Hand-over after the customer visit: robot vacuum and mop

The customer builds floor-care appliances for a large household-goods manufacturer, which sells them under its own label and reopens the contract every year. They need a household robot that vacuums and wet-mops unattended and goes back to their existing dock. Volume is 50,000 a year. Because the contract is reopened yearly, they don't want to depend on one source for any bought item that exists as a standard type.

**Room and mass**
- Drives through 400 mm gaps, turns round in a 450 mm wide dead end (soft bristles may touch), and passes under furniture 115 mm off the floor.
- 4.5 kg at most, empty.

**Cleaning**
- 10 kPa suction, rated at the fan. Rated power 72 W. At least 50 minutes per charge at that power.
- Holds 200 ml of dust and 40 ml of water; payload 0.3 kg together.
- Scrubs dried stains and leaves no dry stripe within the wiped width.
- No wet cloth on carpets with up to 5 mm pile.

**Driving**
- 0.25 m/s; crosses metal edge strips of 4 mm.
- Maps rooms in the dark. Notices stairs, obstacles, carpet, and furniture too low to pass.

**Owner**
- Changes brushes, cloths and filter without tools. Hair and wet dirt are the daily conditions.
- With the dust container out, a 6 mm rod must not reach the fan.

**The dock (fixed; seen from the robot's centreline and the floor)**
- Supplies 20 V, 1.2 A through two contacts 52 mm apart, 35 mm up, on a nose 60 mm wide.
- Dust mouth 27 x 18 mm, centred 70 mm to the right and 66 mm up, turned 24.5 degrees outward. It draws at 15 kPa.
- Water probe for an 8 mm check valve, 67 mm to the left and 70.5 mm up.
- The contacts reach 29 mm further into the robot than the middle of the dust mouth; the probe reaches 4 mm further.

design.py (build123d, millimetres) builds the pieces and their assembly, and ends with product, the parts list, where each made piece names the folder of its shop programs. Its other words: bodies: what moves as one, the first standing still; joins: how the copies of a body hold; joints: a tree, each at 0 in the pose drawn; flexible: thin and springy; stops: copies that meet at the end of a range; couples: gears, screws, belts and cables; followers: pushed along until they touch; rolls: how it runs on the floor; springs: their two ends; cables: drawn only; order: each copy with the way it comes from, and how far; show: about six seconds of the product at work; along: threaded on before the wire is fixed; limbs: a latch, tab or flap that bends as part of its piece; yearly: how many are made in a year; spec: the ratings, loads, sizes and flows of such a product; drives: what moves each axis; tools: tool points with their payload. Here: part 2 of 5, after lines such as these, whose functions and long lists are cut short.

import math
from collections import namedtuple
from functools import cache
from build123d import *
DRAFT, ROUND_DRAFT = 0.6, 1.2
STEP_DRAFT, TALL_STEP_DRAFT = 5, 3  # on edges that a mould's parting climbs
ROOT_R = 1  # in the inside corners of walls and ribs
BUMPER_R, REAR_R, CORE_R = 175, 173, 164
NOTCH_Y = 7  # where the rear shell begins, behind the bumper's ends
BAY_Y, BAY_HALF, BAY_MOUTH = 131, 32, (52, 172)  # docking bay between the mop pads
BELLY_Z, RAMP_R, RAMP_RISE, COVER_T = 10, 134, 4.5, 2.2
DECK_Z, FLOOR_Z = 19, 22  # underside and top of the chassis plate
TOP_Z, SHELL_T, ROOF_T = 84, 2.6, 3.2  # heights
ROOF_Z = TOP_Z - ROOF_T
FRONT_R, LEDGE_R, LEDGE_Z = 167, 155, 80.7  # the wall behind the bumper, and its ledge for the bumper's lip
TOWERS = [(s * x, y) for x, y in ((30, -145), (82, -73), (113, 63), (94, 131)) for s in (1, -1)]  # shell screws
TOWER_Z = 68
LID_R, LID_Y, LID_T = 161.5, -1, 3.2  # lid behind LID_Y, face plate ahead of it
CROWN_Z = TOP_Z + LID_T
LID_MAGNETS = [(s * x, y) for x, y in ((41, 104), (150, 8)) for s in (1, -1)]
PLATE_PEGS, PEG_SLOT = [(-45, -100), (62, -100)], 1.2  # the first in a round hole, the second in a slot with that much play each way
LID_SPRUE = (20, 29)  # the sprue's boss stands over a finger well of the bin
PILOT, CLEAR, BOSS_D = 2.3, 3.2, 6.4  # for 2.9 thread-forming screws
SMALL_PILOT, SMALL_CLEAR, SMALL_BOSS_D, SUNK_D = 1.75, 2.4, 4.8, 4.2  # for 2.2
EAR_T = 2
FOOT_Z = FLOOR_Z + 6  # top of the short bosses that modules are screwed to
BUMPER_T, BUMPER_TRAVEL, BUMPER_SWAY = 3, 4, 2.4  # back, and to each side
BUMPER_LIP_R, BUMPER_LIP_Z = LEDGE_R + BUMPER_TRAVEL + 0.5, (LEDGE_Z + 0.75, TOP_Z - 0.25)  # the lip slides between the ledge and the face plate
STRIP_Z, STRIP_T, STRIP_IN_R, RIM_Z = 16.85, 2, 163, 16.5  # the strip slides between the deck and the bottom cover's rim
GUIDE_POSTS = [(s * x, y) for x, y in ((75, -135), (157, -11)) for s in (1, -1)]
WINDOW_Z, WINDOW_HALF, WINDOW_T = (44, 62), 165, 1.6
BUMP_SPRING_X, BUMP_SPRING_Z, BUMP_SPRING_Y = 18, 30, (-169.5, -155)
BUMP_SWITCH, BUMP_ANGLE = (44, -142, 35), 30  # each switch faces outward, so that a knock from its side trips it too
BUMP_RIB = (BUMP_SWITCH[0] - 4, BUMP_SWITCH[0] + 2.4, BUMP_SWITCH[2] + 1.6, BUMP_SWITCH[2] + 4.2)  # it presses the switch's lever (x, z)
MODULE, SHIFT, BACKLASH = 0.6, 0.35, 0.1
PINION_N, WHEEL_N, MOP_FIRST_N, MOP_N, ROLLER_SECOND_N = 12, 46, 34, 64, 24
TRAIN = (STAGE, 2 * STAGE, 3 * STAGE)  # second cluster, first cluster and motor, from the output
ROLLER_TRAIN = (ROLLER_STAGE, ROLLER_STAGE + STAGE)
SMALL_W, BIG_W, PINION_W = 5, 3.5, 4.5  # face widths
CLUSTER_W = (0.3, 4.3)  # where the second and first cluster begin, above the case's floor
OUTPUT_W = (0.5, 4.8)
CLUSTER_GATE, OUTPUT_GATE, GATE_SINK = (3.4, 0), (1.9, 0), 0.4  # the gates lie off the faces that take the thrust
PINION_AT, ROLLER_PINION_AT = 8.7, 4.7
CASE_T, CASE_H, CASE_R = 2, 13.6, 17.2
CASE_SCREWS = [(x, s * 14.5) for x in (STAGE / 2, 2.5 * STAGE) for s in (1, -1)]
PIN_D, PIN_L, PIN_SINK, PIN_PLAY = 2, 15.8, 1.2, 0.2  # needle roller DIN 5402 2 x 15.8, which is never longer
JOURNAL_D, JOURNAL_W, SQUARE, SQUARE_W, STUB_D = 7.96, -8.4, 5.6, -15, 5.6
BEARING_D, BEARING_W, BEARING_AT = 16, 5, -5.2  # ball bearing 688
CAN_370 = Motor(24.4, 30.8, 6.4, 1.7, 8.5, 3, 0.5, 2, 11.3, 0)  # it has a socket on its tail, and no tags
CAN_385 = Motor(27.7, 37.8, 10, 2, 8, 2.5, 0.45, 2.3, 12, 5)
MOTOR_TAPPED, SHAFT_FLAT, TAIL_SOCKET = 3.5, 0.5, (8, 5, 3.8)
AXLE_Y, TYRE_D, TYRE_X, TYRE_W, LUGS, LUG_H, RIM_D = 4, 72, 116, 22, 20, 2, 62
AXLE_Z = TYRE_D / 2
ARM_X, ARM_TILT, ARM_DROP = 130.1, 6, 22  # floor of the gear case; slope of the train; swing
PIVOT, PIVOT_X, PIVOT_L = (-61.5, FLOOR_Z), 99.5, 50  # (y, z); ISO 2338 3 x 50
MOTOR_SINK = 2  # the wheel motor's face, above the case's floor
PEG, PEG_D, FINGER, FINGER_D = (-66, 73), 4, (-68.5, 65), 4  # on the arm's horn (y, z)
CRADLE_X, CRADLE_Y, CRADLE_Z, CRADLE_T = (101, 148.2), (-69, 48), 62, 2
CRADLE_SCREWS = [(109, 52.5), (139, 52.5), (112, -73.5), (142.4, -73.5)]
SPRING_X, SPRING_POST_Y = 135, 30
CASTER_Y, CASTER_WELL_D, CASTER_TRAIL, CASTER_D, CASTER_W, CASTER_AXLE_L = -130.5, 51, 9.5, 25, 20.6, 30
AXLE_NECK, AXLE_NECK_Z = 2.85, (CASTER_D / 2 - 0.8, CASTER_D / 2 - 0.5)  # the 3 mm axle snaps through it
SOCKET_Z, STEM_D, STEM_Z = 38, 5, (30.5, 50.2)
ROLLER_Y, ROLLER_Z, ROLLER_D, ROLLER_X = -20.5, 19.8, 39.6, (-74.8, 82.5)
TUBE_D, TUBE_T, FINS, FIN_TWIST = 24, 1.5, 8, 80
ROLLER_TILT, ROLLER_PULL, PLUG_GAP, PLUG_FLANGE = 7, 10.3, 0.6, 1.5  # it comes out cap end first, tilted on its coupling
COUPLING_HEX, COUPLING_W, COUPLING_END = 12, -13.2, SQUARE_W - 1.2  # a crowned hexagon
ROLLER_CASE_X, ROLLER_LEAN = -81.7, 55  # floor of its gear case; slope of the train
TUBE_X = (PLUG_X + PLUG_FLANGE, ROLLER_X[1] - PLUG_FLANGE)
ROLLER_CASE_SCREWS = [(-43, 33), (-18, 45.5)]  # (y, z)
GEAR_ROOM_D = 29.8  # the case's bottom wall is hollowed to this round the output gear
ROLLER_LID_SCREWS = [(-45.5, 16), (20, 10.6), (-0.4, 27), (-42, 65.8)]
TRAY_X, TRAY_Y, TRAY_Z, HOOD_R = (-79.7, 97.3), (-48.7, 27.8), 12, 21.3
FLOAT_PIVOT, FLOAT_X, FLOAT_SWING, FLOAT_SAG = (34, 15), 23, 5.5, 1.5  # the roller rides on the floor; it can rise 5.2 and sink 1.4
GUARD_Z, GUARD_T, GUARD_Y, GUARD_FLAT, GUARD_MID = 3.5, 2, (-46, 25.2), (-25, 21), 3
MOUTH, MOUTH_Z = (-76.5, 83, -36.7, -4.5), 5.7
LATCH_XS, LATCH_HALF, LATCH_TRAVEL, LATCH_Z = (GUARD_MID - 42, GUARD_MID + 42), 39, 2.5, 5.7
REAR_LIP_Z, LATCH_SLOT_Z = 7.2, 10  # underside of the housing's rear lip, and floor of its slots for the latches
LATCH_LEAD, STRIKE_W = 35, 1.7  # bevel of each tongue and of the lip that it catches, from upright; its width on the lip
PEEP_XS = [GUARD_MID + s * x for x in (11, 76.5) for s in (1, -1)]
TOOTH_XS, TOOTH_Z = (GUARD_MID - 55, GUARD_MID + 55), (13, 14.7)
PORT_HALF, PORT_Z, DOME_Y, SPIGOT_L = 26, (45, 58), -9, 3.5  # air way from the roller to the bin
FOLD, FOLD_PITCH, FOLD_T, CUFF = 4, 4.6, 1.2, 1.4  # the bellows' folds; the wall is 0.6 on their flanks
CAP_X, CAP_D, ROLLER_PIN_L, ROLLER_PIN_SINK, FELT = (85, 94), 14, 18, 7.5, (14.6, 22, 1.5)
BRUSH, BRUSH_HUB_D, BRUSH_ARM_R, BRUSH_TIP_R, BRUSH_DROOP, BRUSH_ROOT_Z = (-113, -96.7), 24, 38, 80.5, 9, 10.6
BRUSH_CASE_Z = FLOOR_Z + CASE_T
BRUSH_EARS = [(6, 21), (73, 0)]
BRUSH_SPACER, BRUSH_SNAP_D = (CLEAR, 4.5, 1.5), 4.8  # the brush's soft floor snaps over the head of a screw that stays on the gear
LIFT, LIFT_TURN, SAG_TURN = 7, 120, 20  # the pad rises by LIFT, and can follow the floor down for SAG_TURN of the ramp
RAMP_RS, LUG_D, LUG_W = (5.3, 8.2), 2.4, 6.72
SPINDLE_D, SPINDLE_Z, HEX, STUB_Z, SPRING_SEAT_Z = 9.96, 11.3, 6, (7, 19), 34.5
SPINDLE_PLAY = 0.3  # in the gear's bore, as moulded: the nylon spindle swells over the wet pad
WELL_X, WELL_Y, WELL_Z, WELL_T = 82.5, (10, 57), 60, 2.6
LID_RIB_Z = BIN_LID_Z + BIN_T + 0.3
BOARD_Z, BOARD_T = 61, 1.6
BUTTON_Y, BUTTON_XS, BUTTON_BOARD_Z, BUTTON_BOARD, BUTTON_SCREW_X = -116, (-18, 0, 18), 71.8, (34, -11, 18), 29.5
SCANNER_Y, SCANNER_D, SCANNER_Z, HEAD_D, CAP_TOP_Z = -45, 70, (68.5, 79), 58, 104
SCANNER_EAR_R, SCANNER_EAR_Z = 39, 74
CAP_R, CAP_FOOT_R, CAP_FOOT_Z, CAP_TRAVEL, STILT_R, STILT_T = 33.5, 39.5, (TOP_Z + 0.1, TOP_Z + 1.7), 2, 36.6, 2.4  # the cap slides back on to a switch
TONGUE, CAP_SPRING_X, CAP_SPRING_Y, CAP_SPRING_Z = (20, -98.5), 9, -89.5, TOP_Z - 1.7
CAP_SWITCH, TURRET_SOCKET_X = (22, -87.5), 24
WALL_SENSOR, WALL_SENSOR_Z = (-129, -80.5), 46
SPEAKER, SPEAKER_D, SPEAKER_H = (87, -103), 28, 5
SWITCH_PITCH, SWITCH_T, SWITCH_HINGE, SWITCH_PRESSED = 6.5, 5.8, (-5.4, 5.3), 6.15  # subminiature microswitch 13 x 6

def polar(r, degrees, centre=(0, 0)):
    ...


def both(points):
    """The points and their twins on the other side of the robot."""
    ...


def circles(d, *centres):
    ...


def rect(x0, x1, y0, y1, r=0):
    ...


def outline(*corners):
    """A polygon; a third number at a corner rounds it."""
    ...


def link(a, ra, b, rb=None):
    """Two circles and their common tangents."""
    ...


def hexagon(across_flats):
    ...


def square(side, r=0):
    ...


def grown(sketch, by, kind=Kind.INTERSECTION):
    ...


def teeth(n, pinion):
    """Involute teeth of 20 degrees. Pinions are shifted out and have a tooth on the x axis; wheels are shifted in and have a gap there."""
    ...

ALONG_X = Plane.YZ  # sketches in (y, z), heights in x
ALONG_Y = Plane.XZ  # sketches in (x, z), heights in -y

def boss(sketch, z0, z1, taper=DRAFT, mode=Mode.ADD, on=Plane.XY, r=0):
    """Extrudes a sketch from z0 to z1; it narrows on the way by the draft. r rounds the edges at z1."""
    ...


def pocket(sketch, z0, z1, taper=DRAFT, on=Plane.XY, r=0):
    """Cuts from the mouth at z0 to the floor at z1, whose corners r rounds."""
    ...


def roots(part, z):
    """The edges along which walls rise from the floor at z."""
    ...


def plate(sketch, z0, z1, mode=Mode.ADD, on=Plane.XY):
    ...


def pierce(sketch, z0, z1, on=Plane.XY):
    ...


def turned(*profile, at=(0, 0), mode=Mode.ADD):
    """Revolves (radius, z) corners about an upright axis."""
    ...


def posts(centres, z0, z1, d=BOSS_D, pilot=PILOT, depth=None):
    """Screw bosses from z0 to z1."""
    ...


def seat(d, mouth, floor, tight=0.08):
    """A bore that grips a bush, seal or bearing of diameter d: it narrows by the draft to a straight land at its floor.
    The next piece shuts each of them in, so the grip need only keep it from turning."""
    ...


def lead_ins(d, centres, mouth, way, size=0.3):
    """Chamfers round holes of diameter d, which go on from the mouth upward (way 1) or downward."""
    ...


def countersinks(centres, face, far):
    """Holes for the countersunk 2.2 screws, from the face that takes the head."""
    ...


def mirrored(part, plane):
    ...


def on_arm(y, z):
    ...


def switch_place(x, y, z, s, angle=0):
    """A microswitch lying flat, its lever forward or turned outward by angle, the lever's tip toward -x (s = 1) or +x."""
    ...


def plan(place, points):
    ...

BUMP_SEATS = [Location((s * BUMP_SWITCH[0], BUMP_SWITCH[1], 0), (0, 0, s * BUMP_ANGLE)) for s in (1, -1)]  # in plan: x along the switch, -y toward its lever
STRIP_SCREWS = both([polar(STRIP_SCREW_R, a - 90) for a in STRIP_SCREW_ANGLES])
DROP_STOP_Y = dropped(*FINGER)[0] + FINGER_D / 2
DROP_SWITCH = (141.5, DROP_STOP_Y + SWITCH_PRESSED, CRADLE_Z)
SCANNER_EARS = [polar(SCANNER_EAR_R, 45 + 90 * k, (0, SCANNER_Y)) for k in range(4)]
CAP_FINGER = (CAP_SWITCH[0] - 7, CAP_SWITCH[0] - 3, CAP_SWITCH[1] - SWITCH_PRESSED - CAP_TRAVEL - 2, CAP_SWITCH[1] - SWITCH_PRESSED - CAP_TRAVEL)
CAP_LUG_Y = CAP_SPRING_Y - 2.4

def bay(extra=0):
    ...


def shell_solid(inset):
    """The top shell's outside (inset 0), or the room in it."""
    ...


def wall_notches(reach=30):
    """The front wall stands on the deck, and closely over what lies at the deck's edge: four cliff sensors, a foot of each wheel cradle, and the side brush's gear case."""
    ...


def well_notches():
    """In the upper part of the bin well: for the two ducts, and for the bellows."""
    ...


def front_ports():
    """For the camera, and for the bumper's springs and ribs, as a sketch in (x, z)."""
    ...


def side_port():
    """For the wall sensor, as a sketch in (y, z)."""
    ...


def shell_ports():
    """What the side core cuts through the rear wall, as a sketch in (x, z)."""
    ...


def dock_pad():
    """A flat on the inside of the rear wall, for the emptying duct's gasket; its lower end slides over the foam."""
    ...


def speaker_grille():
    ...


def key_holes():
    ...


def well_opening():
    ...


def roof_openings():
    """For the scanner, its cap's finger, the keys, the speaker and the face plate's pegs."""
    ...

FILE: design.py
def make_top_shell():
    with BuildPart() as p:
        add(shell_solid(0))
        add(shell_solid(SHELL_T), mode=Mode.SUBTRACT)
        boss((circles(2 * LID_R + 3.8) - circles(2 * LID_R + 0.6) - bay(1)) & rect(-180, 180, NOTCH_Y + 3, 180), TOP_Z, CROWN_Z - 0.4)  # bead round the lid
        # upper part of the bin well, and seats for the lid's magnets
        boss(grown(well_opening(), 2.2), ROOF_Z, WELL_Z)
        pocket(grown(well_opening(), 0.25), TOP_Z, WELL_Z)
        add(well_notches(), mode=Mode.SUBTRACT)
        add(dock_pad())
        boss(circles(12.6, *LID_MAGNETS), ROOF_Z, TOP_Z - 7.6)
        pocket(circles(9.5, *LID_MAGNETS), TOP_Z, TOP_Z - 3.2)
        pierce(circles(6.1, *LID_MAGNETS), TOP_Z - 3.2, TOP_Z - 6.2)
        # troughs for the scanner cap's springs, and pegs for its switch; scanner, buttons, speaker
        troughs = [rect(s * CAP_SPRING_X - 1.85, s * CAP_SPRING_X + 1.85, CAP_LUG_Y - 1.5, CAP_SPRING_Y + LATCH_SPRING[2]) for s in (1, -1)]
        boss(Sketch() + [grown(t, 1.6) for t in troughs], ROOF_Z, CAP_SPRING_Z - 3.5)
        pocket(Sketch() + troughs, TOP_Z, CAP_SPRING_Z - 1.75)
        plate(circles(1.9, *[(CAP_SWITCH[0] + k * SWITCH_PITCH / 2, CAP_SWITCH[1]) for k in (1, -1)]), ROOF_Z, ROOF_Z - SWITCH_T + 0.5)
        pierce(roof_openings(), ROOF_Z, TOP_Z)
        boss(circles(SPEAKER_D + 3.4, SPEAKER) - circles(SPEAKER_D + 0.2, SPEAKER), ROOF_Z, ROOF_Z - 2)
        # ribs and bosses
        boss(rect(-110, -78, -102, -100) + rect(-60, 60, -136, -134) + rect(-32, 32, 112, 114) + rect(-112, -82, 112, 114), ROOF_Z, ROOF_Z - 3.5)
        for (x, y, z), aside, angle in ((BUMP_SWITCH, 5, BUMP_ANGLE), (DROP_SWITCH, 2.5, 0)):  # posts that keep the microswitches on their pegs
            boss(circles(4, *both(plan(switch_place(x, y, z, 1, angle), [(-aside, 2.4)]))), ROOF_Z, z + SWITCH_T + 0.3)
        posts(TOWERS, ROOF_Z, TOWER_Z, depth=12)
        posts(SCANNER_EARS, ROOF_Z, SCANNER_EAR_Z, depth=7.4)
        posts(both([(BUTTON_SCREW_X, BUTTON_Y)]), ROOF_Z, BUTTON_BOARD_Z + BOARD_T, SMALL_BOSS_D, SMALL_PILOT, 7.4)
        # openings in the walls
        add(wall_notches(), mode=Mode.SUBTRACT)
        pierce(front_ports(), 150, 180, ALONG_Y)
        pierce(side_port(), WALL_SENSOR[0], -180, ALONG_X)
        pierce(shell_ports(), -BAY_Y + 4.5, -180, ALONG_Y)
    return p.part


def crown():
    turned((0, TOP_Z), (LID_R, TOP_Z), (LID_R - 0.1, CROWN_Z, 0.8), (0, CROWN_Z))


def make_lid():
    with BuildPart() as p:
        crown()
        boss(rect(-170, 170, LID_Y + 0.2, 170) - bay(-2), TOP_Z, CROWN_Z, mode=Mode.INTERSECT)  # it overhangs the bay, for a finger
        boss(circles(9, *LID_MAGNETS), TOP_Z, TOP_Z - 3)
        pierce(circles(6.1, *LID_MAGNETS), TOP_Z - 3, TOP_Z)
        for y in (WELL_Y[0] + 5, WELL_Y[1] - 7):
            boss(rect(-WELL_X + 6, WELL_X - 6, y, y + 1.8), TOP_Z, LID_RIB_Z)  # ribs that keep the bin down
        boss(circles(4, LID_SPRUE), TOP_Z, LID_RIB_Z)
    return p.part


def make_face_plate():
    with BuildPart() as p:
        crown()
        boss(rect(-170, 170, -170, LID_Y - 0.2), TOP_Z, CROWN_Z, mode=Mode.INTERSECT)
        # collar round the scanner cap, and the recess whose two ends stop its foot; a bay at one side clears the cap's gate
        boss(link((0, SCANNER_Y), CAP_FOOT_R, (0, SCANNER_Y + CAP_TRAVEL)), CROWN_Z, CROWN_Z + 1.8, 20)
        pocket(link((0, SCANNER_Y), STILT_R + 0.35, (0, SCANNER_Y + CAP_TRAVEL)), CROWN_Z + 1.8, TOP_Z)
        recess = link((0, SCANNER_Y), CAP_FOOT_R + 0.2, (0, SCANNER_Y + CAP_TRAVEL - 0.2)) + rect(-TONGUE[0] - 0.2, TONGUE[0] + 0.2, TONGUE[1], SCANNER_Y, 2)
        pierce(recess + rect(0, CAP_FOOT_R + 1.4, SCANNER_Y - 4, SCANNER_Y + CAP_TRAVEL + 4, 1), TOP_Z, CAP_FOOT_Z[1] + 0.2)
        pocket(key_holes(), CROWN_Z, TOP_Z)
        pierce(speaker_grille(), TOP_Z, CROWN_Z)
        boss(circles(4, *PLATE_PEGS), TOP_Z, ROOF_Z + 0.2)
    return p.part


def bumper_end(y=-1.2):
    """What lies ahead of the bumper's slanted ends."""
    return outline((180, -190), (180, y), (BUMPER_R - 2.6, y), (STRIP_IN_R, y - 6), (-STRIP_IN_R, y - 6), (2.6 - BUMPER_R, y), (-180, y), (-180, -190))


def window_sector(extra=0):
    """Between the window's two ends, which lie square to the bumper's face."""
    x, y = 2 * WINDOW_HALF, -2 * math.sqrt(BUMPER_R ** 2 - WINDOW_HALF ** 2)
    return outline((0, extra), (x, y + extra), (0, -3 * BUMPER_R), (-x, y + extra))


def make_bumper():
    """Its strip holds it at the deck, and its lip at the top of the shell."""
    foot, inner, (under, top) = STRIP_Z + STRIP_T, BUMPER_R - BUMPER_T, BUMPER_LIP_Z
    with BuildPart() as p:
        turned((inner, foot), (BUMPER_R, foot), (BUMPER_R, top - 1.2, 6), (BUMPER_LIP_R, top), (BUMPER_LIP_R, under), (inner, under - 1, 3.4))
        plate(bumper_end(), foot, TOP_Z, Mode.INTERSECT)
        # recess for the window, and the openings behind it
        with BuildPart(mode=Mode.PRIVATE) as recess:
            turned((BUMPER_R - WINDOW_T, WINDOW_Z[0]), (BUMPER_R + 1, WINDOW_Z[0] - 0.6), (BUMPER_R + 1, WINDOW_Z[1] + 0.6), (BUMPER_R - WINDOW_T, WINDOW_Z[1]))
            plate(window_sector(0.3), foot, TOP_Z, Mode.INTERSECT)
        add(recess.part, mode=Mode.SUBTRACT)
        pocket(Sketch() + [rect(x0, x1, WINDOW_Z[0] + 2.5, WINDOW_Z[1] - 2.5, 2) for x0, x1 in ((-40, 40), (-156, -136), (136, 156))], 176, 60, on=ALONG_Y)
        # screw bosses, which clear the shell's wall; spring spigots, and the ribs that press the switches
        with BuildPart(mode=Mode.PRIVATE) as inside:
            for x, y in STRIP_SCREWS:
                reach, outward = (32, 3.3) if abs(y) < 20 else (8, 2.3)  # the two at the ends run along the wall, and merge with it
                boss(rect(x - math.copysign(2.3, x), x + math.copysign(outward, x), foot, foot + 7), -y + reach, -y - 3.5, on=ALONG_Y)
            pierce(circles(2 * FRONT_R + 0.8), foot, foot + 8)
            x0, x1, z0, z1 = BUMP_RIB
            for s in (1, -1):
                boss(circles(7.5, (s * BUMP_SPRING_X, BUMP_SPRING_Z)), 174, -BUMP_SPRING_Y[0], on=ALONG_Y)
                boss(circles(4, (s * BUMP_SPRING_X, BUMP_SPRING_Z)), -BUMP_SPRING_Y[0], -BUMP_SPRING_Y[0] - 2.5, on=ALONG_Y)
                boss(rect(s * x0, s * x1, z0, z1), 170, -BUMP_SWITCH[1], on=ALONG_Y)
            for place in BUMP_SEATS:  # each rib ends parallel to its switch
                pierce(Pos(0, -BUMPER_TRAVEL) * place * rect(-12, 12, -SWITCH_PRESSED, 8), z0, z1)
            plate(circles(2 * inner + 1), foot, TOP_Z, Mode.INTERSECT)
        add(inside.part)
        pierce(circles(SMALL_PILOT, *STRIP_SCREWS), foot, foot + 5.4)
    return p.part


def make_bumper_window():
    with BuildPart() as p:
        turned((BUMPER_R - WINDOW_T, WINDOW_Z[0] + 0.05), (BUMPER_R, WINDOW_Z[0]), (BUMPER_R, WINDOW_Z[1]), (BUMPER_R - WINDOW_T, WINDOW_Z[1] - 0.05))
        plate(window_sector(), 0, TOP_Z, Mode.INTERSECT)
    return p.part


def make_bumper_strip():
    top = STRIP_Z + STRIP_T
    with BuildPart() as p:
        turned((STRIP_IN_R, STRIP_Z), (BUMPER_R - 2.6, STRIP_Z), (BUMPER_R, STRIP_Z + 0.8), (BUMPER_R, top), (STRIP_IN_R, top))
        plate(bumper_end(), STRIP_Z, top, Mode.INTERSECT)
        for x, y in GUIDE_POSTS:
            root = polar(STRIP_IN_R + 3, math.degrees(math.atan2(y - BUMPER_TRAVEL, x)))
            vee = outline((x, y - 0.1), *[(x + s * BUMPER_SWAY, y + 0.1 - BUMPER_TRAVEL) for s in (1, -1)])  # it lets the bumper sway and yaw, and centres it again
            plate(grown(vee, 4.3, Kind.ARC) + link((x, y - BUMPER_TRAVEL / 2), 4, root), STRIP_Z, top)
            pierce(grown(vee, 2.1, Kind.ARC), STRIP_Z, top)
        # notches that pass the cliff sensors and the side brush
        notches = [Rot(0, 0, s * angle) * rect(-half, half, -180, -150) for angle, half in ((17.6, 21.5), (74.6, 21.5)) for s in (1, -1)]
        pierce((Sketch() + notches + circles(39.6, (BRUSH[0], BRUSH[1] - 2))) & circles(2 * BUMPER_R - 7), STRIP_Z, top)
        countersinks(STRIP_SCREWS, STRIP_Z, top)
    return p.part


def cap_room():
    r, skirt = CAP_R, CAP_TOP_Z - 6
    with BuildPart() as p:
        turned((0, CAP_FOOT_Z[0]), (r + 0.75, CAP_FOOT_Z[0]), (r, skirt), (r - 2, skirt), (r - 2.1, CAP_TOP_Z - 2.2, 1), (0, CAP_TOP_Z - 2.2), at=(0, SCANNER_Y))
    return p.part


def make_scanner_cap():
    """Three thin stilts carry it, none ahead. Its foot slides under the face plate: what is too low for the robot to pass pushes it on to a switch."""
    z0, z1 = CAP_FOOT_Z
    with BuildPart() as stilt:
        plate(outline((CAP_R - 1, z1), (STILT_R, z1), (STILT_R - 0.3, CAP_TOP_Z - 5, 2), (CAP_R - 1, CAP_TOP_Z - 2.5)), -STILT_T, STILT_T, on=ALONG_Y)
        boss(rect(CAP_R - 3, STILT_R + 2, -STILT_T / 2 - 0.1, STILT_T / 2 + 0.1), z1, CAP_TOP_Z, mode=Mode.INTERSECT)
    with BuildPart() as p:
        turned((0, CAP_TOP_Z), (CAP_R - 0.1, CAP_TOP_Z, 3), (CAP_R, CAP_TOP_Z - 6), (CAP_R - 1, CAP_TOP_Z - 6), (CAP_R - 1, z1), (0, z1), at=(0, SCANNER_Y))
        plate(circles(2 * CAP_FOOT_R, (0, SCANNER_Y)) + rect(-TONGUE[0], TONGUE[0], TONGUE[1], SCANNER_Y, 2), z0, z1)
        with Locations((0, SCANNER_Y)):
            with PolarLocations(0, 3, 90):
                add(stilt.part)
        add(cap_room(), mode=Mode.SUBTRACT)
        boss(Sketch() + [rect(s * CAP_SPRING_X - 1.6, s * CAP_SPRING_X + 1.6, CAP_LUG_Y, CAP_SPRING_Y) for s in (1, -1)], z0, CAP_SPRING_Z - 1.5)
        boss(rect(*CAP_FINGER), z0, ROOF_Z - SWITCH_T + 1.6)
    return p.part


def make_keypad():
    keys = [(x, 0) for x in BUTTON_XS]
    with BuildPart() as p:
        plate(rect(-26, 26, -10, 10, 3), ROOF_Z - 1, ROOF_Z)
        with Locations(*keys):
            turned((0, ROOF_Z - 2.1), (2, ROOF_Z - 2.1), (2.1, ROOF_Z - 1), (6, ROOF_Z - 1), (5.9, CROWN_Z + 0.4, 0.8), (0, CROWN_Z + 0.4))
        boss(circles(3, *[(x, y) for x in (-23.5, -9, 9, 23.5) for y in (-8, 8)]), ROOF_Z - 1, BUTTON_BOARD_Z + BOARD_T)  # legs on the board
    return p.part


# ================================================================ gears
def d_section(d):
    """The flatted end of a motor's shaft."""
    return circles(d) & rect(-d, d / 2 - SHAFT_FLAT, -d, d)


def pinion(motor):
    """Pressed on the flat of the motor's shaft; it lies between the flat's shoulder and a stop in the case."""
    with BuildPart() as p:
        plate(teeth(PINION_N, True), 0, PINION_W)
        pierce(d_section(motor.shaft_d - 0.02), 0, PINION_W)
    return p.part


def make_pinion():
    return pinion(CAN_370)


def make_roller_pinion():
    return pinion(CAN_385)


def cluster(big, small):
    with BuildPart() as p:
        plate(teeth(small, True), 0, SMALL_W)
        plate(teeth(big, False), SMALL_W, SMALL_W + BIG_W)
        pocket(circles(MODULE * big - 5.5) - circles(5.5), SMALL_W + BIG_W, SMALL_W + 1.8)
        boss(circles(2.2, CLUSTER_GATE), SMALL_W + 1.8, SMALL_W + BIG_W - 0.1)
        if small > PINION_N:
            pocket(circles(MODULE * small - 4.6) - circles(5.5), 0, SMALL_W - 0.5)
        pierce(circles(PIN_D + 0.1), 0, SMALL_W + BIG_W)
        lead_ins(PIN_D + 0.1, [(0, 0)], 0, 1, 0.4)
    return p.part


def make_cluster_gear():
    return cluster(WHEEL_N, PINION_N)


def make_mop_cluster_gear():
    return cluster(MOP_FIRST_N, PINION_N)


def make_roller_cluster_gear():
    return cluster(WHEEL_N, ROLLER_SECOND_N)


def make_output_gear():
    """Last gear of the wheels, the side brush and the roller, with its journal and driving square."""
    end = CASE_H + 0.8
    with BuildPart() as p:
        plate(teeth(WHEEL_N, False), *OUTPUT_W)
        pocket(circles(MODULE * WHEEL_N - 5.5) - circles(8), OUTPUT_W[1], OUTPUT_W[0] + 2.2)
        plate(circles(10), OUTPUT_W[0], -0.2)
        plate(circles(JOURNAL_D), -0.2, BEARING_AT)
        boss(circles(JOURNAL_D), BEARING_AT, JOURNAL_W)
        boss(square(SQUARE, 0.6), JOURNAL_W, SQUARE_W)
        boss(circles(STUB_D + 0.2), OUTPUT_W[1], end - 0.3)
        boss(circles(STUB_D), end - 0.3, end, 45)
        pocket(circles(PILOT), SQUARE_W, -3)
        pocket(circles(2.2), end, -1)
        pierce(rect(0.6, STUB_D, -STUB_D, STUB_D), end, end - GATE_SINK)
    return p.part


@cache
def make_left_mop_gear():
    """Its two ramps lift the spindle when it turns backward; the upright faces between them drive the mop."""
    r0, r1 = RAMP_RS
    top = LUG_W + LIFT + 0.9
    with BuildPart() as way:  # what the spindle's lug sweeps, and all above that
        loft([Rot(0, 0, a) * Plane.XZ * rect(r0 - 1.5, r1 + 2, LUG_W - 1.43 + a * LIFT / LIFT_TURN, top + 3) for a in range(-SAG_TURN - 30, LIFT_TURN + 21, 10)])
        pocket(Rot(0, 0, LIFT_TURN) * rect(0, 30, LUG_D / 2 - 0.2, 30), 0, top + 4, ROUND_DRAFT)
    with BuildPart() as ramp:
        boss(circles(2 * r1 + 0.2) - circles(2 * r0 - 0.2), OUTPUT_W[1] - 1, top, ROUND_DRAFT)
        boss(Rot(0, 0, -SAG_TURN) * (rect(-12, 12, -LUG_D / 2, 12) - rect(-12, 0, -12, LUG_D / 2 - 0.1)), 0, top, ROUND_DRAFT, Mode.INTERSECT)
        add(way.part, mode=Mode.SUBTRACT)
    with BuildPart() as p:
        plate(teeth(MOP_N, False), *OUTPUT_W)
        pocket(circles(MODULE * MOP_N - 5.5) - circles(2 * r1 + 1), OUTPUT_W[1], OUTPUT_W[0] + 2.2, r=ROOT_R)
        pierce(circles(2 * r1 + 2), OUTPUT_W[1], OUTPUT_W[1] - 0.6)
        plate(circles(16.5), OUTPUT_W[0], -0.2)
        plate(circles(13.92), -0.2, -6)
        with PolarLocations(0, 2):
            add(ramp.part)
        r = (SPINDLE_D + SPINDLE_PLAY) / 2
        turned((0, -6), (r, -6), (r, 1.5), (r + 0.04, OUTPUT_W[1]), (0, OUTPUT_W[1]), mode=Mode.SUBTRACT)
    return p.part


def make_right_mop_gear():
    return mirrored(make_left_mop_gear(), Plane.XZ)


def gear_case(shape, pins, screws, parting=CASE_H, r=ROOT_R):
    """A tray for a train, widest at the parting. pins: (x, y, height of the shoulder that the gear rests on)."""
    for end in {-CASE_T, CASE_H} - {parting}:
        boss(shape, parting, end, ROUND_DRAFT)
    pocket(grown(shape, -CASE_T), CASE_H, 0, ROUND_DRAFT, r=r)
    posts(screws, 0, CASE_H, SMALL_BOSS_D, SMALL_PILOT, CASE_H - 1)
    for x, y, w in pins:
        boss(circles(4.6, (x, y)), 0, w - 0.1, ROUND_DRAFT)
        pierce(circles(PIN_D - 0.02, (x, y)), w, -PIN_SINK)  # pressed in, the pin stands upright until the lid shuts it in
        lead_ins(PIN_D - 0.02, [(x, y)], w - 0.1, -1, 0.2)


def gear_lid(shape, pins, screws, stub=True):
    plate(shape, CASE_H, CASE_H + CASE_T)
    plate((grown(shape, -CASE_T - 0.15) - grown(shape, -CASE_T - 1.15)) - circles(SMALL_BOSS_D + 0.6, *screws), CASE_H, CASE_H - 0.6)  # locating lip
    for x, y, w in pins:
        boss(circles(4.6, (x, y)), CASE_H, w + SMALL_W + BIG_W + 0.2)
        pierce(circles(PIN_D + 0.06, (x, y)), w, PIN_L - PIN_SINK + PIN_PLAY)
        lead_ins(PIN_D + 0.06, [(x, y)], w + SMALL_W + BIG_W + 0.2, 1, 0.5)
    if stub:
        plate(circles(STUB_D + 3.4), CASE_H, CASE_H - 1.6)
        pierce(circles(STUB_D + 0.25), 0, CASE_H + 0.95)
        lead_ins(STUB_D + 0.25, [(0, 0)], CASE_H - 1.6, 1, 0.6)
    countersinks(screws, CASE_H + CASE_T, CASE_H)


def motor_holes(motor, place, w0, w1):
    pierce(circles(motor.boss_d + 0.1, *plan(place, [(0, 0)])) + circles(motor.screw_d + 0.3, *plan(place, [(0, motor.screw_y), (0, -motor.screw_y)])), w0, w1)


def pinion_stop(at, w0, w1):
    """A collar round the end of the motor's shaft."""
    boss(circles(6.2, at), w0, w1, ROUND_DRAFT)
    pocket(circles(3.2, at), w1, w0, ROUND_DRAFT)


def bearing_seat():
    """For a 688 bearing, pressed in from inside against a lip."""
    boss(circles(BEARING_D + 4), -CASE_T, BEARING_AT, ROUND_DRAFT)
    boss(circles(BEARING_D + 2.4), BEARING_AT, BEARING_AT - 1.3, ROUND_DRAFT)
    seat(BEARING_D, 0, BEARING_AT)
    pocket(circles(BEARING_D - 2.2), BEARING_AT, BEARING_AT - 1.3, 5)


def pins_of(train):
    return [(x, 0, w) for x, w in zip(train, CLUSTER_W)]


def train_shape():
    return link((0, 0), CASE_R, (TRAIN[2], 0))


# ================================================================ wheel modules
@cache
def make_right_wheel_arm():
    motor, pivot, peg, finger = (TRAIN[2], 0), on_arm(*PIVOT), on_arm(*PEG), on_arm(*FINGER)
    with BuildPart() as p:
        gear_case(train_shape(), pins_of(TRAIN), CASE_SCREWS, 1)
        bearing_seat()
        # the motor is sunk into the floor
        boss(circles(CAN_370.d + 4.4, motor), 0, MOTOR_SINK + CASE_T)
        pocket(circles(CAN_370.d + 0.5, motor), -CASE_T, MOTOR_SINK)
        motor_holes(CAN_370, Pos(*motor), MOTOR_SINK, CASE_H)
        # pivot tube and the horn for the spring and the drop switch
        free = grown(train_shape(), -1)
        plate(link(motor, 13, pivot, 3.4) - free, -CASE_T, 1)
        plate(link(motor, 12, peg, 4.5) + link(motor, 12, finger, 4) - free, -CASE_T, 1)
        boss(link(motor, 1.4, pivot) - free, 1, 11.4)
        boss(circles(7, pivot), 1, 11.4, ROUND_DRAFT)
        boss(circles(7.2, pivot), -CASE_T, CRADLE_X[0] + CRADLE_T + 0.3 - ARM_X, ROUND_DRAFT)
        pierce(circles(3, pivot), -30, 12)  # the pivot pin is moulded in
        boss(circles(PEG_D, peg), 1, 11)
        boss(circles(FINGER_D + 0.06, finger), 1, 9.5)
    return p.part


def make_left_wheel_arm():
    return mirrored(make_right_wheel_arm(), Plane.XZ)


def make_wheel_arm_lid():
    with BuildPart() as p:
        gear_lid(train_shape(), pins_of(TRAIN), CASE_SCREWS)
    return p.part


ARCH_X = TYRE_X + TYRE_W / 2 + 1.2


def cradle_hood(inset):
    (x0, x1), (y0, y1) = CRADLE_X, CRADLE_Y
    with BuildPart() as p:
        plate(circles(TYRE_D + 10 - 2 * inset, (AXLE_Y, AXLE_Z)), x0 - 1, x1, on=ALONG_X)
        boss(rect(x0 + inset, ARCH_X + CRADLE_T + 0.6 - inset, y0, y1), FLOOR_Z, TOP_Z, mode=Mode.INTERSECT)
        pierce(rect(0, 200, -100, 100), 0, CRADLE_Z - CRADLE_T - 1)
        boss(outline((x0 + inset, y0 + inset), (x1 - 3 - inset, y0 + inset), (x1 - inset, y0 + 3 + inset), (x1 - inset, y1 - inset, 5 - inset), (x0 + inset, y1 - inset, 5 - inset)), FLOOR_Z, CRADLE_Z - inset, r=ROOT_R if inset else 0)
    return p.part


def cradle_ears(extra=0):
    y0, y1 = CRADLE_Y
    return Sketch() + [circles(7.2 + 2 * extra, (x, y)) + rect(x - 3.6 - extra, x + 3.6 + extra, y1 - 1 - 6 * extra if y > 0 else y0 + 1 + 6 * extra, y) for x, y in CRADLE_SCREWS]


def cradle_room():
    """The hollow of the left cradle, with the openings that are moulded from below."""
    (x0, x1), y0, t = CRADLE_X, CRADLE_Y[0], CRADLE_T
    with BuildPart() as p:
        add(cradle_hood(t))
        boss(rect(ARCH_X - 1.6, x1 - t, y0 + 2.7, DROP_STOP_Y + 0.42) + rect(ARCH_X - 1.6, ARM_X + 2.1, y0 + 2.7, -32.6), FLOOR_Z, CRADLE_Z)  # the horn stands out here
        boss(rect(ARCH_X - 3.4, ARM_X + 13.6, y0 - 1.9, y0 + 7), FLOOR_Z, CRADLE_Z, TALL_STEP_DRAFT)
        boss(rect(x0 - 2, x0 + t + 3, PIVOT[0] + 0.2, -26.5), FLOOR_Z, 56, TALL_STEP_DRAFT)  # room for the motor's tail
        boss(cradle_ears(0.6), FLOOR_Z, FOOT_Z, TALL_STEP_DRAFT)
        boss(rect(SPRING_X - 2.65, SPRING_X + 2.65, SPRING_POST_Y + 3.7, SPRING_POST_Y + 8), CRADLE_Z - t - 1, PEG[1] + 1.5, TALL_STEP_DRAFT)  # under the spring's hook
    return p.part

@cache
def make_left_wheel_cradle():
    with BuildPart() as p:
        add(cradle_hood(0))
        plate(cradle_ears(), FOOT_Z, FOOT_Z + EAR_T)
        boss(rect(ARM_X + 1.8, ARM_X + 4.4, DROP_STOP_Y, DROP_STOP_Y + 9), CRADLE_Z, FINGER[1] + 2)  # lower stop
        boss(rect(SPRING_X - 1.8, SPRING_X + 1.8, SPRING_POST_Y, SPRING_POST_Y + 4.6, 1), CRADLE_Z, PEG[1] + 3.5)  # hook for the spring
        boss(rect(SPRING_X - 1.3, SPRING_X + 1.3, SPRING_POST_Y - 12, SPRING_POST_Y + 2), CRADLE_Z, PEG[1] - 4.5)  # its buttress
        plate(rect(SPRING_X - 1.4, SPRING_X + 1.4, SPRING_POST_Y + 3, SPRING_POST_Y + 6.4), PEG[1] + 1.5, PEG[1] + 3.5)
        add(cradle_room(), mode=Mode.SUBTRACT)
        boss(rect(ARM_X + 2, ARM_X + 12, AXLE_Y - 1.1, AXLE_Y + 1.1), CRADLE_Z - CRADLE_T, AXLE_Z + CASE_R + 0.2)  # upper stop
        x, y, z = DROP_SWITCH
        plate(circles(1.9, *[(x + k * SWITCH_PITCH / 2, y) for k in (1, -1)]), z, z + SWITCH_T - 0.5)
        pierce(circles(3.2, PIVOT), CRADLE_X[0] - 1, CRADLE_X[1] + 1, ALONG_X)
        pierce(circles(CLEAR, *CRADLE_SCREWS), FOOT_Z, FOOT_Z + EAR_T)
    return p.part


def make_right_wheel_cradle():
    return mirrored(make_left_wheel_cradle(), Plane.YZ)


TYRE_MID = TYRE_X - ARM_X  # in the arm's frame
RIM_W = (TYRE_MID - TYRE_W / 2, TYRE_MID + TYRE_W / 2)


def make_wheel_hub():
    w0, w1 = RIM_W
    with BuildPart() as p:
        boss(circles(RIM_D), w1, w0, ROUND_DRAFT)
        pocket(circles(RIM_D - 5), w1, w0 + 2.6, ROUND_DRAFT)
        boss(circles(11.4), w0 + 2.6, JOURNAL_W - 0.2)
        with PolarLocations(0, 6):
            boss(rect(5, RIM_D / 2 - 2, -0.9, 0.9), w0 + 2.6, JOURNAL_W - 2)
        fillet(roots(p.part, w0 + 2.6), ROOT_R)
        pocket(square(SQUARE + 0.1, 0.5), JOURNAL_W - 0.2, SQUARE_W)
        pocket(circles(6.6), w0, SQUARE_W - EAR_T)
        pierce(circles(CLEAR), w0, w1)
    return p.part


def make_tyre():
    w0, w1 = RIM_W
    with BuildPart() as p:
        for end, first in ((w0, 0), (w1, 180 / LUGS)):
            boss(circles(TYRE_D - 2 * LUG_H), TYRE_MID, end)
            with PolarLocations(0, LUGS, first + ARM_TILT):
                boss(circles(TYRE_D) & rect(TYRE_D / 2 - LUG_H - 1, TYRE_D, -4.1, 4.1), TYRE_MID, end)
        pocket(circles(RIM_D), w1, w0, ROUND_DRAFT)
    return p.part


# ================================================================ caster
AXLE_NECK_X = (CASTER_W / 2 + 2.4, CASTER_AXLE_L / 2 + 0.1)


def make_caster_fork():
    r, axle, wheel = CASTER_WELL_D / 2 - 0.9, CASTER_D / 2, (0, -CASTER_TRAIL)
    box = circles(CASTER_D + 1.4, wheel) & rect(-CASTER_W / 2 - 0.5, CASTER_W / 2 + 0.5, -40, 40)
    roof = CASTER_D + 1.5
    with BuildPart() as dome:
        turned((0, 7), (9, 7, 25), (r - 0.2, 14, 8), (r, 24), (0, 24))
    with BuildPart() as p:
        add(dome.part)
        turned((0, 9), (8.5, 9, 23), (r - 2.1, 15.4, 6), (r - 1.9, 24), (0, 24), mode=Mode.SUBTRACT)
        with BuildPart(mode=Mode.PRIVATE) as walls:
            boss(grown(box, 2), 6, roof + 2)
            boss(rect(-CASTER_AXLE_L / 2 - 2, CASTER_AXLE_L / 2 + 2, -CASTER_TRAIL - 3.4, -CASTER_TRAIL + 3.4), 6, axle + 3.6)
            turned((0, 8), (8.8, 8, 24), (r - 1.1, 14.7, 7), (r - 0.9, 24), (r - 1.1, SOCKET_Z), (0, SOCKET_Z), mode=Mode.INTERSECT)
        add(walls.part)
        for s in (1, -1):  # the ears that grip the axle
            boss(rect(s * (CASTER_W / 2), s * (CASTER_AXLE_L / 2 - 0.6), -CASTER_TRAIL - 4.6, -CASTER_TRAIL + 4.6, 1), axle + 1.6, axle - 3)
        boss(circles(10), roof + 1, SOCKET_Z - 0.1)
        pocket(box, 5, roof)
        pierce(circles(STEM_D - 0.06), SOCKET_Z, STEM_Z[0])  # the stem is pressed home on this floor, which sets the swivel's end float
        # the axle lies in a seat that is open below; each of its ends snaps past a neck, which is moulded through a window above it
        y, (seat_x, end_x) = -CASTER_TRAIL, AXLE_NECK_X
        pierce(circles(3.06, (y, axle)) + rect(y - 1.53, y + 1.53, 0, axle), -seat_x, seat_x, ALONG_X)
        for s in (1, -1):
            pierce(outline(*[(y + k * half, z) for k in (1, -1) for half, z in ((1.53, 0), (1.53, axle - 2.6), *[(AXLE_NECK / 2, z) for z in AXLE_NECK_Z], (1.53, axle - 0.2), (1.6, axle + 5))[::k]]), s * seat_x, s * end_x, ALONG_X)
    return p.part


def make_caster_shell():
    """Half of the caster's wheel; two are welded together at the crown."""
    half, r = CASTER_W / 2, CASTER_D / 2
    with BuildPart() as room:
        Sphere(r - 2.6)
        plate(square(CASTER_D), 0, half - 2.8, Mode.INTERSECT)
    with BuildPart() as p:
        Sphere(r)
        plate(square(CASTER_D + 2), 0, half, Mode.INTERSECT)
        add(room.part, mode=Mode.SUBTRACT)
        boss(circles(7.2), half - 2.8, 0, ROUND_DRAFT)
        pocket(circles(12.4) - circles(6.4), half, half - 0.8)
        turned((0, 0), (1.75, 0), (1.6, half - 5), (1.6, half), (0, half), mode=Mode.SUBTRACT)
    return p.part


STEM_PROFILE = [(0, STEM_Z[0]), (STEM_D / 2 - 0.4, STEM_Z[0]), (STEM_D / 2, STEM_Z[0] + 0.7), (STEM_D / 2, STEM_Z[1]), (4, STEM_Z[1]), (4, STEM_Z[1] + 1.3), (3.6, STEM_Z[1] + 1.7), (0, STEM_Z[1] + 1.7)]


def make_caster_stem():
    with BuildPart() as p:
        turned(*STEM_PROFILE)
    return p.part


# ================================================================ roller module
def on_roller_case(points):
    return [(ROLLER_Y - c[0], c[1] - ROLLER_Z, *c[2:]) for c in points]


def ramp(y):
    """Underside of the module ahead of its mouth. It begins above the belly, so that a sill meets a slope and lifts the roller."""
    return TRAY_Z + (MOUTH_Z - TRAY_Z) * (y - TRAY_Y[0]) / (MOUTH[2] - TRAY_Y[0])


def roller_case_shape():
    y0, y1 = TRAY_Y
    return outline(*on_roller_case([(y0, TRAY_Z), (MOUTH[2], MOUTH_Z - 0.3), (GUARD_FLAT[0], GUARD_Z - 0.3), (GUARD_FLAT[1] - 2, GUARD_Z - 0.3), (y1, 7), (y1, 14), (3, 14), (3, 32, 8), (-30, 69, 15), (-59, 69, 15), (-59, 40, 12), (y0, 24)]))


ROLLER_PINS = [(*polar(ROLLER_TRAIN[0], ROLLER_LEAN), CLUSTER_W[0])]


def make_roller_gear_case():
    with BuildPart() as p:
        gear_case(roller_case_shape(), ROLLER_PINS, on_roller_case(ROLLER_LID_SCREWS), r=0.6)  # the output gear leaves room for no more
        pocket(circles(GEAR_ROOM_D), CASE_H, 0, ROUND_DRAFT, r=0.6)
        bearing_seat()
        motor_holes(CAN_385, Rot(0, 0, ROLLER_LEAN) * Pos(ROLLER_TRAIN[1], 0), -CASE_T, 0)
        pierce(circles(SMALL_CLEAR, *on_roller_case(ROLLER_CASE_SCREWS)), -CASE_T, 0)
    return p.part


def make_roller_gear_lid():
    with BuildPart() as p:
        gear_lid(roller_case_shape(), ROLLER_PINS, on_roller_case(ROLLER_LID_SCREWS))
        pinion_stop(polar(ROLLER_TRAIN[1], ROLLER_LEAN), CASE_H, ROLLER_PINION_AT + PINION_W + 0.4)
        pierce(outline(*on_roller_case([(-62, 21), (-35, 21, 3), (-35, 50, 3), (-62, 50)])), CASE_H + CASE_T, CASE_H + CASE_T - 0.9)  # room for the right wheel's encoder
    return p.part


def tooth_slots():
    return Sketch() + [rect(x - 6.3, x + 6.3, TOOTH_Z[0] - 0.1, TOOTH_Z[1] + 0.3) for x in TOOTH_XS]


def latch_slots():
    return Sketch() + [rect(x - 6.3, x + 6.3, LATCH_SLOT_Z, TRAY_Z) for x in LATCH_XS]


def air_port(extra=0, r=3):
    return rect(GUARD_MID - PORT_HALF - extra, GUARD_MID + PORT_HALF + extra, PORT_Z[0] - extra, PORT_Z[1] + extra, r + extra)


def arch(r, foot, spread=0.6):
    """A round-topped opening about the roller's axis, in (y, z), that widens downward."""
    return link((ROLLER_Y, ROLLER_Z), r, (ROLLER_Y, ROLLER_Z - 40), r + spread) & rect(-80, 40, foot, 80)


def nose_arch():
    """In the housing's end, for the nose of its gear case."""
    return arch(BEARING_D / 2 + 2.1, TRAY_Z, 3.5)


def roller_hood(inset):
    with BuildPart() as p:
        plate(arch(HOOD_R + 2 - inset, TRAY_Z), TRAY_X[0] - 1, TRAY_X[1], on=ALONG_X)
        boss(rect(TRAY_X[0] + inset, CAP_X[0] + 1.6 - inset, -60, 20), TRAY_Z, 60, mode=Mode.INTERSECT)
        half = PORT_HALF + 4.5 - inset
        boss(rect(GUARD_MID - half, GUARD_MID + half, -28 + inset, DOME_Y + 0.2 - inset, 2.6 - inset), ROLLER_Z + 5, PORT_Z[1] + 3.5 - inset, r=0.5 if inset == 2 else 0)
    return p.part


def tilt_room(wall):
    """Beside the bearing cap; the roller's end passes here as it is drawn off its hexagon."""
    with BuildPart() as p:
        boss(rect(CAP_X[0] - 3, CAP_X[1] + 0.4 + wall, ROLLER_Y - 18 - wall, ROLLER_Y + 18 + wall), TRAY_Z, ROLLER_Z + 0.6 + wall)
    return p.part


def roller_room():
    """The hollow for the roller, its bearing cap and the nose of its gear case."""
    with BuildPart() as p:
        plate(arch(CAP_D / 2 + 0.05, TRAY_Z), CAP_X[0] - 2, TRAY_X[1], on=ALONG_X)
        boss(rect(CAP_X[0] - 3, CAP_X[1] + 0.4, -60, 20), TRAY_Z, 60, mode=Mode.INTERSECT)
        add(roller_hood(2))
        add(tilt_room(0))
        plate(nose_arch(), TRAY_X[0] - 1, TRAY_X[0] + 3, on=ALONG_X)
        boss(Sketch() + [rect(x - 6.5, x + 6.5, GUARD_Y[0] - 0.25, -39) for x in TOOTH_XS], TRAY_Z, TOOTH_Z[1] + 0.5)  # for the guard's teeth
    return p.part


TAB_Z = BELLY_Z + COVER_T + (FLOAT_PIVOT[0] - TRAY_Y[0] + 4) * math.sin(math.radians(FLOAT_SAG))  # the tabs that end the float on the bottom cover


def make_roller_housing():
    (x0, x1), (y0, y1) = TRAY_X, TRAY_Y
    roof = TRAY_Z + 2
    with BuildPart() as p:
        plate(rect(x0, x1, y0, y1), TRAY_Z, roof)
        plate(outline((y0, TRAY_Z), (GUARD_Y[0] - 0.25, TRAY_Z), (GUARD_Y[0] - 0.25, ramp(GUARD_Y[0] - 0.25))), x0, x1, on=ALONG_X)  # front and rear lips
        boss(rect(x0, x1, GUARD_Y[1] + 0.25, y1), TRAY_Z, REAR_LIP_Z)
        add(roller_hood(0))
        fillet([edge for edge in roots(p.part, roof) if edge.length > 100], ROOT_R)
        with BuildPart(mode=Mode.PRIVATE) as saddle:  # for the bearing cap
            plate(arch(CAP_D / 2 + 2.1, roof), CAP_X[0], x1, on=ALONG_X)
            boss(rect(CAP_X[0] - 1, CAP_X[1] + 2.4, -60, 20), roof, 60, mode=Mode.INTERSECT)
        add([saddle.part, tilt_room(2)])
        for y, z in ROLLER_CASE_SCREWS:
            boss(rect(x0 + 0.3, x0 + 8, y - 2.6, y + 2.6), roof if y < -40 else z - 6, z + 2.6)
        boss(Sketch() + [rect(x - 8.5, x + 8.5, y0, -42) for x in TOOTH_XS], roof, TOOTH_Z[1] + 2.5)
        boss(Pos(0, -0.2) * air_port(CUFF + 0.35), -DOME_Y + 0.6, -DOME_Y - SPIGOT_L, on=ALONG_Y)  # spigot for the bellows, which leans with the bin's wall
        add(roller_room(), mode=Mode.SUBTRACT)
        pierce(circles(SMALL_PILOT, *ROLLER_CASE_SCREWS), x0, x0 + 6.4, ALONG_X)
        pocket(air_port(0.1), -DOME_Y - SPIGOT_L, -DOME_Y + 2.4, on=ALONG_Y)
        pierce(tooth_slots(), -y0 + 1, -GUARD_Y[0], ALONG_Y)
        pierce(latch_slots(), -y1 - 1, -GUARD_Y[1], ALONG_Y)
        pocket(Sketch() + [rect(x - 8.3, x + 8.3, GUARD_FLAT[1], GUARD_Y[1] + 0.25 + STRIKE_W) for x in LATCH_XS], REAR_LIP_Z, LATCH_SLOT_Z, LATCH_LEAD)  # strikes that push the latches back
        # trunnions, and the tabs and pips that end its float
        y, z = FLOAT_PIVOT
        for s in (1, -1):
            for end in (z - 2.4, z + 2.2):
                boss(rect(s * (FLOAT_X - 2), s * (FLOAT_X + 1.3), y1 - (3 if end > z else 0.5), y + 2.6), z, end)
            plate(rect(s * (FLOAT_X - 2), s * (FLOAT_X + 1.3), y1 - 3, y1), roof, z)
            plate(circles(4, FLOAT_PIVOT), s * FLOAT_X, s * (FLOAT_X + 6), on=ALONG_X)
            plate(rect(s * 30, s * 42, y0, y0 + 3), roof, TAB_Z)
            plate(rect(s * 30, s * 42, y0 - 4, y0 + 3), TAB_Z, TAB_Z + 2)
            boss(rect(s * 60, s * 63, 12, 15), roof, DECK_Z - (y - 12) * math.sin(math.radians(FLOAT_SWING)))
    return p.part


def make_roller_guard():
    (x0, x1), (y0, y1), (f0, f1) = TRAY_X, GUARD_Y, GUARD_FLAT
    top = GUARD_Z + GUARD_T
    under = [(y0, ramp(y0)), (MOUTH[2], MOUTH_Z), (f0, GUARD_Z), (f1, GUARD_Z), (y1, 6)]
    with BuildPart() as p:
        plate(outline(*under, *[(y, z + GUARD_T) for y, z in under[:0:-1]], (y0 + 1.8, TRAY_Z), (y0, TRAY_Z)), x0, x1, on=ALONG_X)
        # end wall, rear wall of the mouth, and the rib that holds the bearing cap up
        with BuildPart(mode=Mode.PRIVATE) as walls:
            boss(rect(x1 - 1.8, x1, y0, y1), GUARD_Z, TRAY_Z)
            boss(rect(x0, x1 - 1, -0.6, 1.25), GUARD_Z, TRAY_Z)
            boss(rect(CAP_X[0] + 3.4, CAP_X[1] - 3.4, ROLLER_Y - 6, ROLLER_Y + 6), GUARD_Z, ROLLER_Z - CAP_D / 2)
            plate(outline(*[(y, z + 1) for y, z in under], (y1, 20), (y0, 20)), x0, x1, Mode.INTERSECT, ALONG_X)
        add(walls.part)
        for x in TOOTH_XS:
            plate(rect(x - 6, x + 6, y0, y0 + 1.8), TRAY_Z, TOOTH_Z[0])
            plate(rect(x - 6, x + 6, y0 - 2.2, y0 + 1.8), *TOOTH_Z)
        for a, b in ((x0, LATCH_XS[0] - LATCH_HALF - 0.25), (LATCH_XS[0] + LATCH_HALF + 0.25, GUARD_MID - 1), (GUARD_MID + 1, LATCH_XS[1] - LATCH_HALF - 0.25), (LATCH_XS[1] + LATCH_HALF + 0.25, LATCH_XS[1] + LATCH_HALF + 2)):
            plate(rect(a, b, 1, f1), top, LATCH_Z + 1.7)  # latch guides
        pierce(rect(*MOUTH), 0, TRAY_Z)
        pierce(outline((-43, 0), (-43, ramp(-43) + 0.2), (MOUTH[2], MOUTH_Z + 0.7), (MOUTH[2], 0)), *MOUTH[:2], ALONG_X)  # facet ahead of the mouth
        pierce(rect(*MOUTH[:2], MOUTH[3], -1.3), 0, GUARD_Z + 0.5)
        pierce(Sketch() + [rect(x - 4.4, x + 4.4, 9.4, 15.8, 0.6) for x in PEEP_XS], 0, top)
        for x in LATCH_XS:
            pocket(rect(x - 22.3, x + 22.3, 5.2, 22.4, 3), GUARD_Z, top, 35)
            pierce(rect(x - 9.5, x + 9.5, 19, y1), 0, TRAY_Z)
    return p.part


LIP_X = (MOUTH[0] + 0.5, MOUTH[1] - 0.5)
LIP_SECTION = [(MOUTH[3] + y, z) for y, z in ((-2.8, 1.1), (-1.8, 1.1), (0, GUARD_Z + 0.5), (3, GUARD_Z + 0.5), (3, GUARD_Z - 0.5), (0.6, GUARD_Z - 0.5), (-1, 0.4), (-2.8, 0.4))]


def make_guard_lip():
    """Rubber squeegee along the rear edge of the mouth."""
    with BuildPart() as p:
        plate(outline(*LIP_SECTION), *LIP_X, on=ALONG_X)
    return p.part


def make_latch():
    root, tip, under, top = GUARD_FLAT[1] - 1, TRAY_Y[1] - 0.4, LATCH_SLOT_Z + 0.15, TRAY_Z - 0.25  # of its tongue
    nose = under + 0.3
    with BuildPart() as p:
        plate(rect(-LATCH_HALF, LATCH_HALF, 5.6, GUARD_FLAT[1], 1), LATCH_Z, LATCH_Z + 1.5)
        boss(rect(-8.6, 8.6, 7.2, GUARD_FLAT[1]), LATCH_Z + 1.5, top)
        pocket(rect(-7, 7, 8.8, 30, 2.5), LATCH_Z, under)  # finger pocket
        plate(outline((root, under), (tip, under), (tip, nose), (tip - (top - nose) * math.tan(math.radians(LATCH_LEAD)), top), (root, top)), -6, 6, on=ALONG_X)
    return p.part


def spring_tunnels():
    with BuildPart() as p:
        boss(Sketch() + [rect(x - 2.05, x + 2.05, 0.8, 5.2) for x in LATCH_XS], LATCH_Z + 1.7, 10.85, STEP_DRAFT)
    return p.part


def make_latch_cover():
    z = LATCH_Z + 1.7
    with BuildPart() as p:
        plate(rect(TRAY_X[0], LATCH_XS[1] + LATCH_HALF + 2, 1.4, GUARD_FLAT[1]), z, z + 1.4)
        for x in LATCH_XS:
            boss(rect(x - 3.4, x + 3.4, 1.4, 4.6), z + 1.4, TRAY_Z - 0.2)  # tunnel over the spring
            pierce(rect(x - 8.9, x + 8.9, 7.2 - LATCH_TRAVEL, GUARD_Y[1]), z, TRAY_Z)
        add(spring_tunnels(), mode=Mode.SUBTRACT)
    return p.part


def make_roller_tube():
    with BuildPart() as p:
        plate(circles(TUBE_D) - circles(TUBE_D - 2 * TUBE_T), *[x - ROLLER_X[0] for x in TUBE_X])
    return p.part


def make_roller_fins():
    length, r0, r1 = ROLLER_X[1] - ROLLER_X[0], TUBE_D / 2 + 1.6, ROLLER_D / 2
    corners = [polar(r, a + 360 * k / FINS) for k in range(FINS) for r, a in ((r0, -5.5), (r1, 12), (r1, 15.5), (r0, 5.5))]
    with BuildPart() as p:
        add(Solid.extrude_linear_with_rotation(outline(*corners).face(), (0, 0, 0), (0, 0, length), FIN_TWIST))
        pierce(circles(TUBE_D), 0, length)
    return p.part


def roller_plug(length):
    """The spigot only centres it; its flange is welded to the sawn end of the tube, whatever the bore. The bead that melts is left out."""
    r, flange = TUBE_D / 2 - TUBE_T - 0.12, TUBE_D / 2 - 0.1
    turned((0, 0), (flange, 0), (flange, PLUG_FLANGE), (r, PLUG_FLANGE), (r - 0.1, length - 1.6), (r - 0.5, length), (0, length))


def make_roller_drive_plug():
    with BuildPart() as p:
        roller_plug(12)
        pocket(hexagon(COUPLING_HEX + 0.4), 0, 10.2)
        turned((0, 0), (7.3, 0), (5.5, 1.8), (0, 1.8), mode=Mode.SUBTRACT)  # lead-in
    return p.part


def make_roller_coupling():
    """Screwed on the output gear's square. Its six flats drive the roller; they fall away to both ends, so that the roller can tilt."""
    with BuildPart() as p:
        plate(hexagon(COUPLING_HEX), COUPLING_W - 1, COUPLING_W + 1)
        boss(hexagon(COUPLING_HEX), COUPLING_W + 1, JOURNAL_W - 0.2, ROLLER_TILT + 1)
        boss(hexagon(COUPLING_HEX), COUPLING_W - 1, COUPLING_END, 2 * ROLLER_TILT)
        pocket(square(SQUARE + 0.1, 0.5), JOURNAL_W - 0.2, SQUARE_W)
        pierce(circles(CLEAR), SQUARE_W, COUPLING_END)
    return p.part


def roller_pin():
    return Pos(0, 0, ROLLER_PIN_SINK - ROLLER_PIN_L) * dowel(3, ROLLER_PIN_L)


def make_roller_idle_plug():
    with BuildPart() as p:
        roller_plug(9)
        pocket(circles(TUBE_D - 2 * TUBE_T - 3.8) - circles(8), 9, PLUG_FLANGE)
        plate(circles(FELT[0] - 0.2), 0, -0.8)
        plate(circles(8), 0, -2.2)
        add(roller_pin(), mode=Mode.SUBTRACT)  # it is moulded in
    return p.part


def make_roller_cap():
    length = CAP_X[1] - CAP_X[0]
    with BuildPart() as p:
        boss(circles(CAP_D) + rect(-CAP_D / 2, CAP_D / 2, -CAP_D / 2, 0), 0, length, ROUND_DRAFT)
        seat(6, 0, 6, 0.05)  # sintered bush 3 x 6 x 6
        pocket(circles(3.9), 6, length, 3)
    return p.part


def make_felt_washer():
    with BuildPart() as p:
        plate(circles(FELT[1]) - circles(FELT[0]), 0, FELT[2])
    return p.part


# ================================================================ side brush
def make_brush_gear_case():
    with BuildPart() as p:
        z = FOOT_Z - BRUSH_CASE_Z
        gear_case(train_shape(), pins_of(TRAIN), CASE_SCREWS, z)
        boss(circles(16), -CASE_T, JOURNAL_W + 0.2, ROUND_DRAFT)
        seat(12, JOURNAL_W, 0, 0.06)  # sintered bush 8 x 12 x 8
        pinion_stop((TRAIN[2], 0), 0, PINION_AT - 0.4)
        plate(Sketch() + [link((x, y), 3.6, (min(x, TRAIN[2]), 0)) for x, y in BRUSH_EARS] - grown(train_shape(), -1), z, z + EAR_T)
        pierce(circles(CLEAR, *BRUSH_EARS), z, z + EAR_T)
    return p.part


def make_brush_gear_lid():
    with BuildPart() as p:
        gear_lid(train_shape(), pins_of(TRAIN), CASE_SCREWS)
        motor_holes(CAN_370, Pos(TRAIN[2], 0), CASE_H, CASE_H + CASE_T)
    return p.part


TUFT_PLACES = [Rot(0, 0, 120 * k) * Location((0, 0, BRUSH_ROOT_Z), (0, 90 + BRUSH_DROOP, 0)) for k in range(3)]


def make_bristle_tuft(on_floor=True):
    """Straight as it is moulded in; the floor bends its end up by the droop."""
    half, root = 0.7, BRUSH_ARM_R - 12
    knee = (BRUSH_ROOT_Z - half) / math.sin(math.radians(BRUSH_DROOP))
    tip = polar(BRUSH_TIP_R + 1 - knee, 90 + BRUSH_DROOP * on_floor, (0, knee))
    with BuildPart() as p:
        plate(outline(*[(x + s * half, z) for s in (1, -1) for x, z in ((0, root), (0, knee), tip)[::s]]), -2, 2, on=ALONG_Y)
    return p.part


def make_side_brush():
    r, floor, top = BRUSH_HUB_D / 2, BRUSH_CASE_Z + SQUARE_W, BRUSH_CASE_Z + JOURNAL_W - 0.2
    with BuildPart() as p:
        turned((0, 5), (6.5, 5, 3), (r, 8, 1.6), (r - 0.15, top), (0, top))
        with Locations(*TUFT_PLACES):
            plate(outline((-2.1, -2.9, 1), (0, -3.3), (2.1, -2.9, 1), (2.1, 2.9, 1), (0, 3.3), (-2.1, 2.9, 1)), r - 3, BRUSH_ARM_R)
            add(make_bristle_tuft(), mode=Mode.SUBTRACT)
        pocket(circles(2 * r - 4) - circles(11), top, floor)
        pocket(square(SQUARE + 0.1, 0.5), top, floor)
        pocket(circles(6.4), 5, floor - BRUSH_SPACER[2])
        pierce(circles(BRUSH_SNAP_D), 5, top)
    return p.part
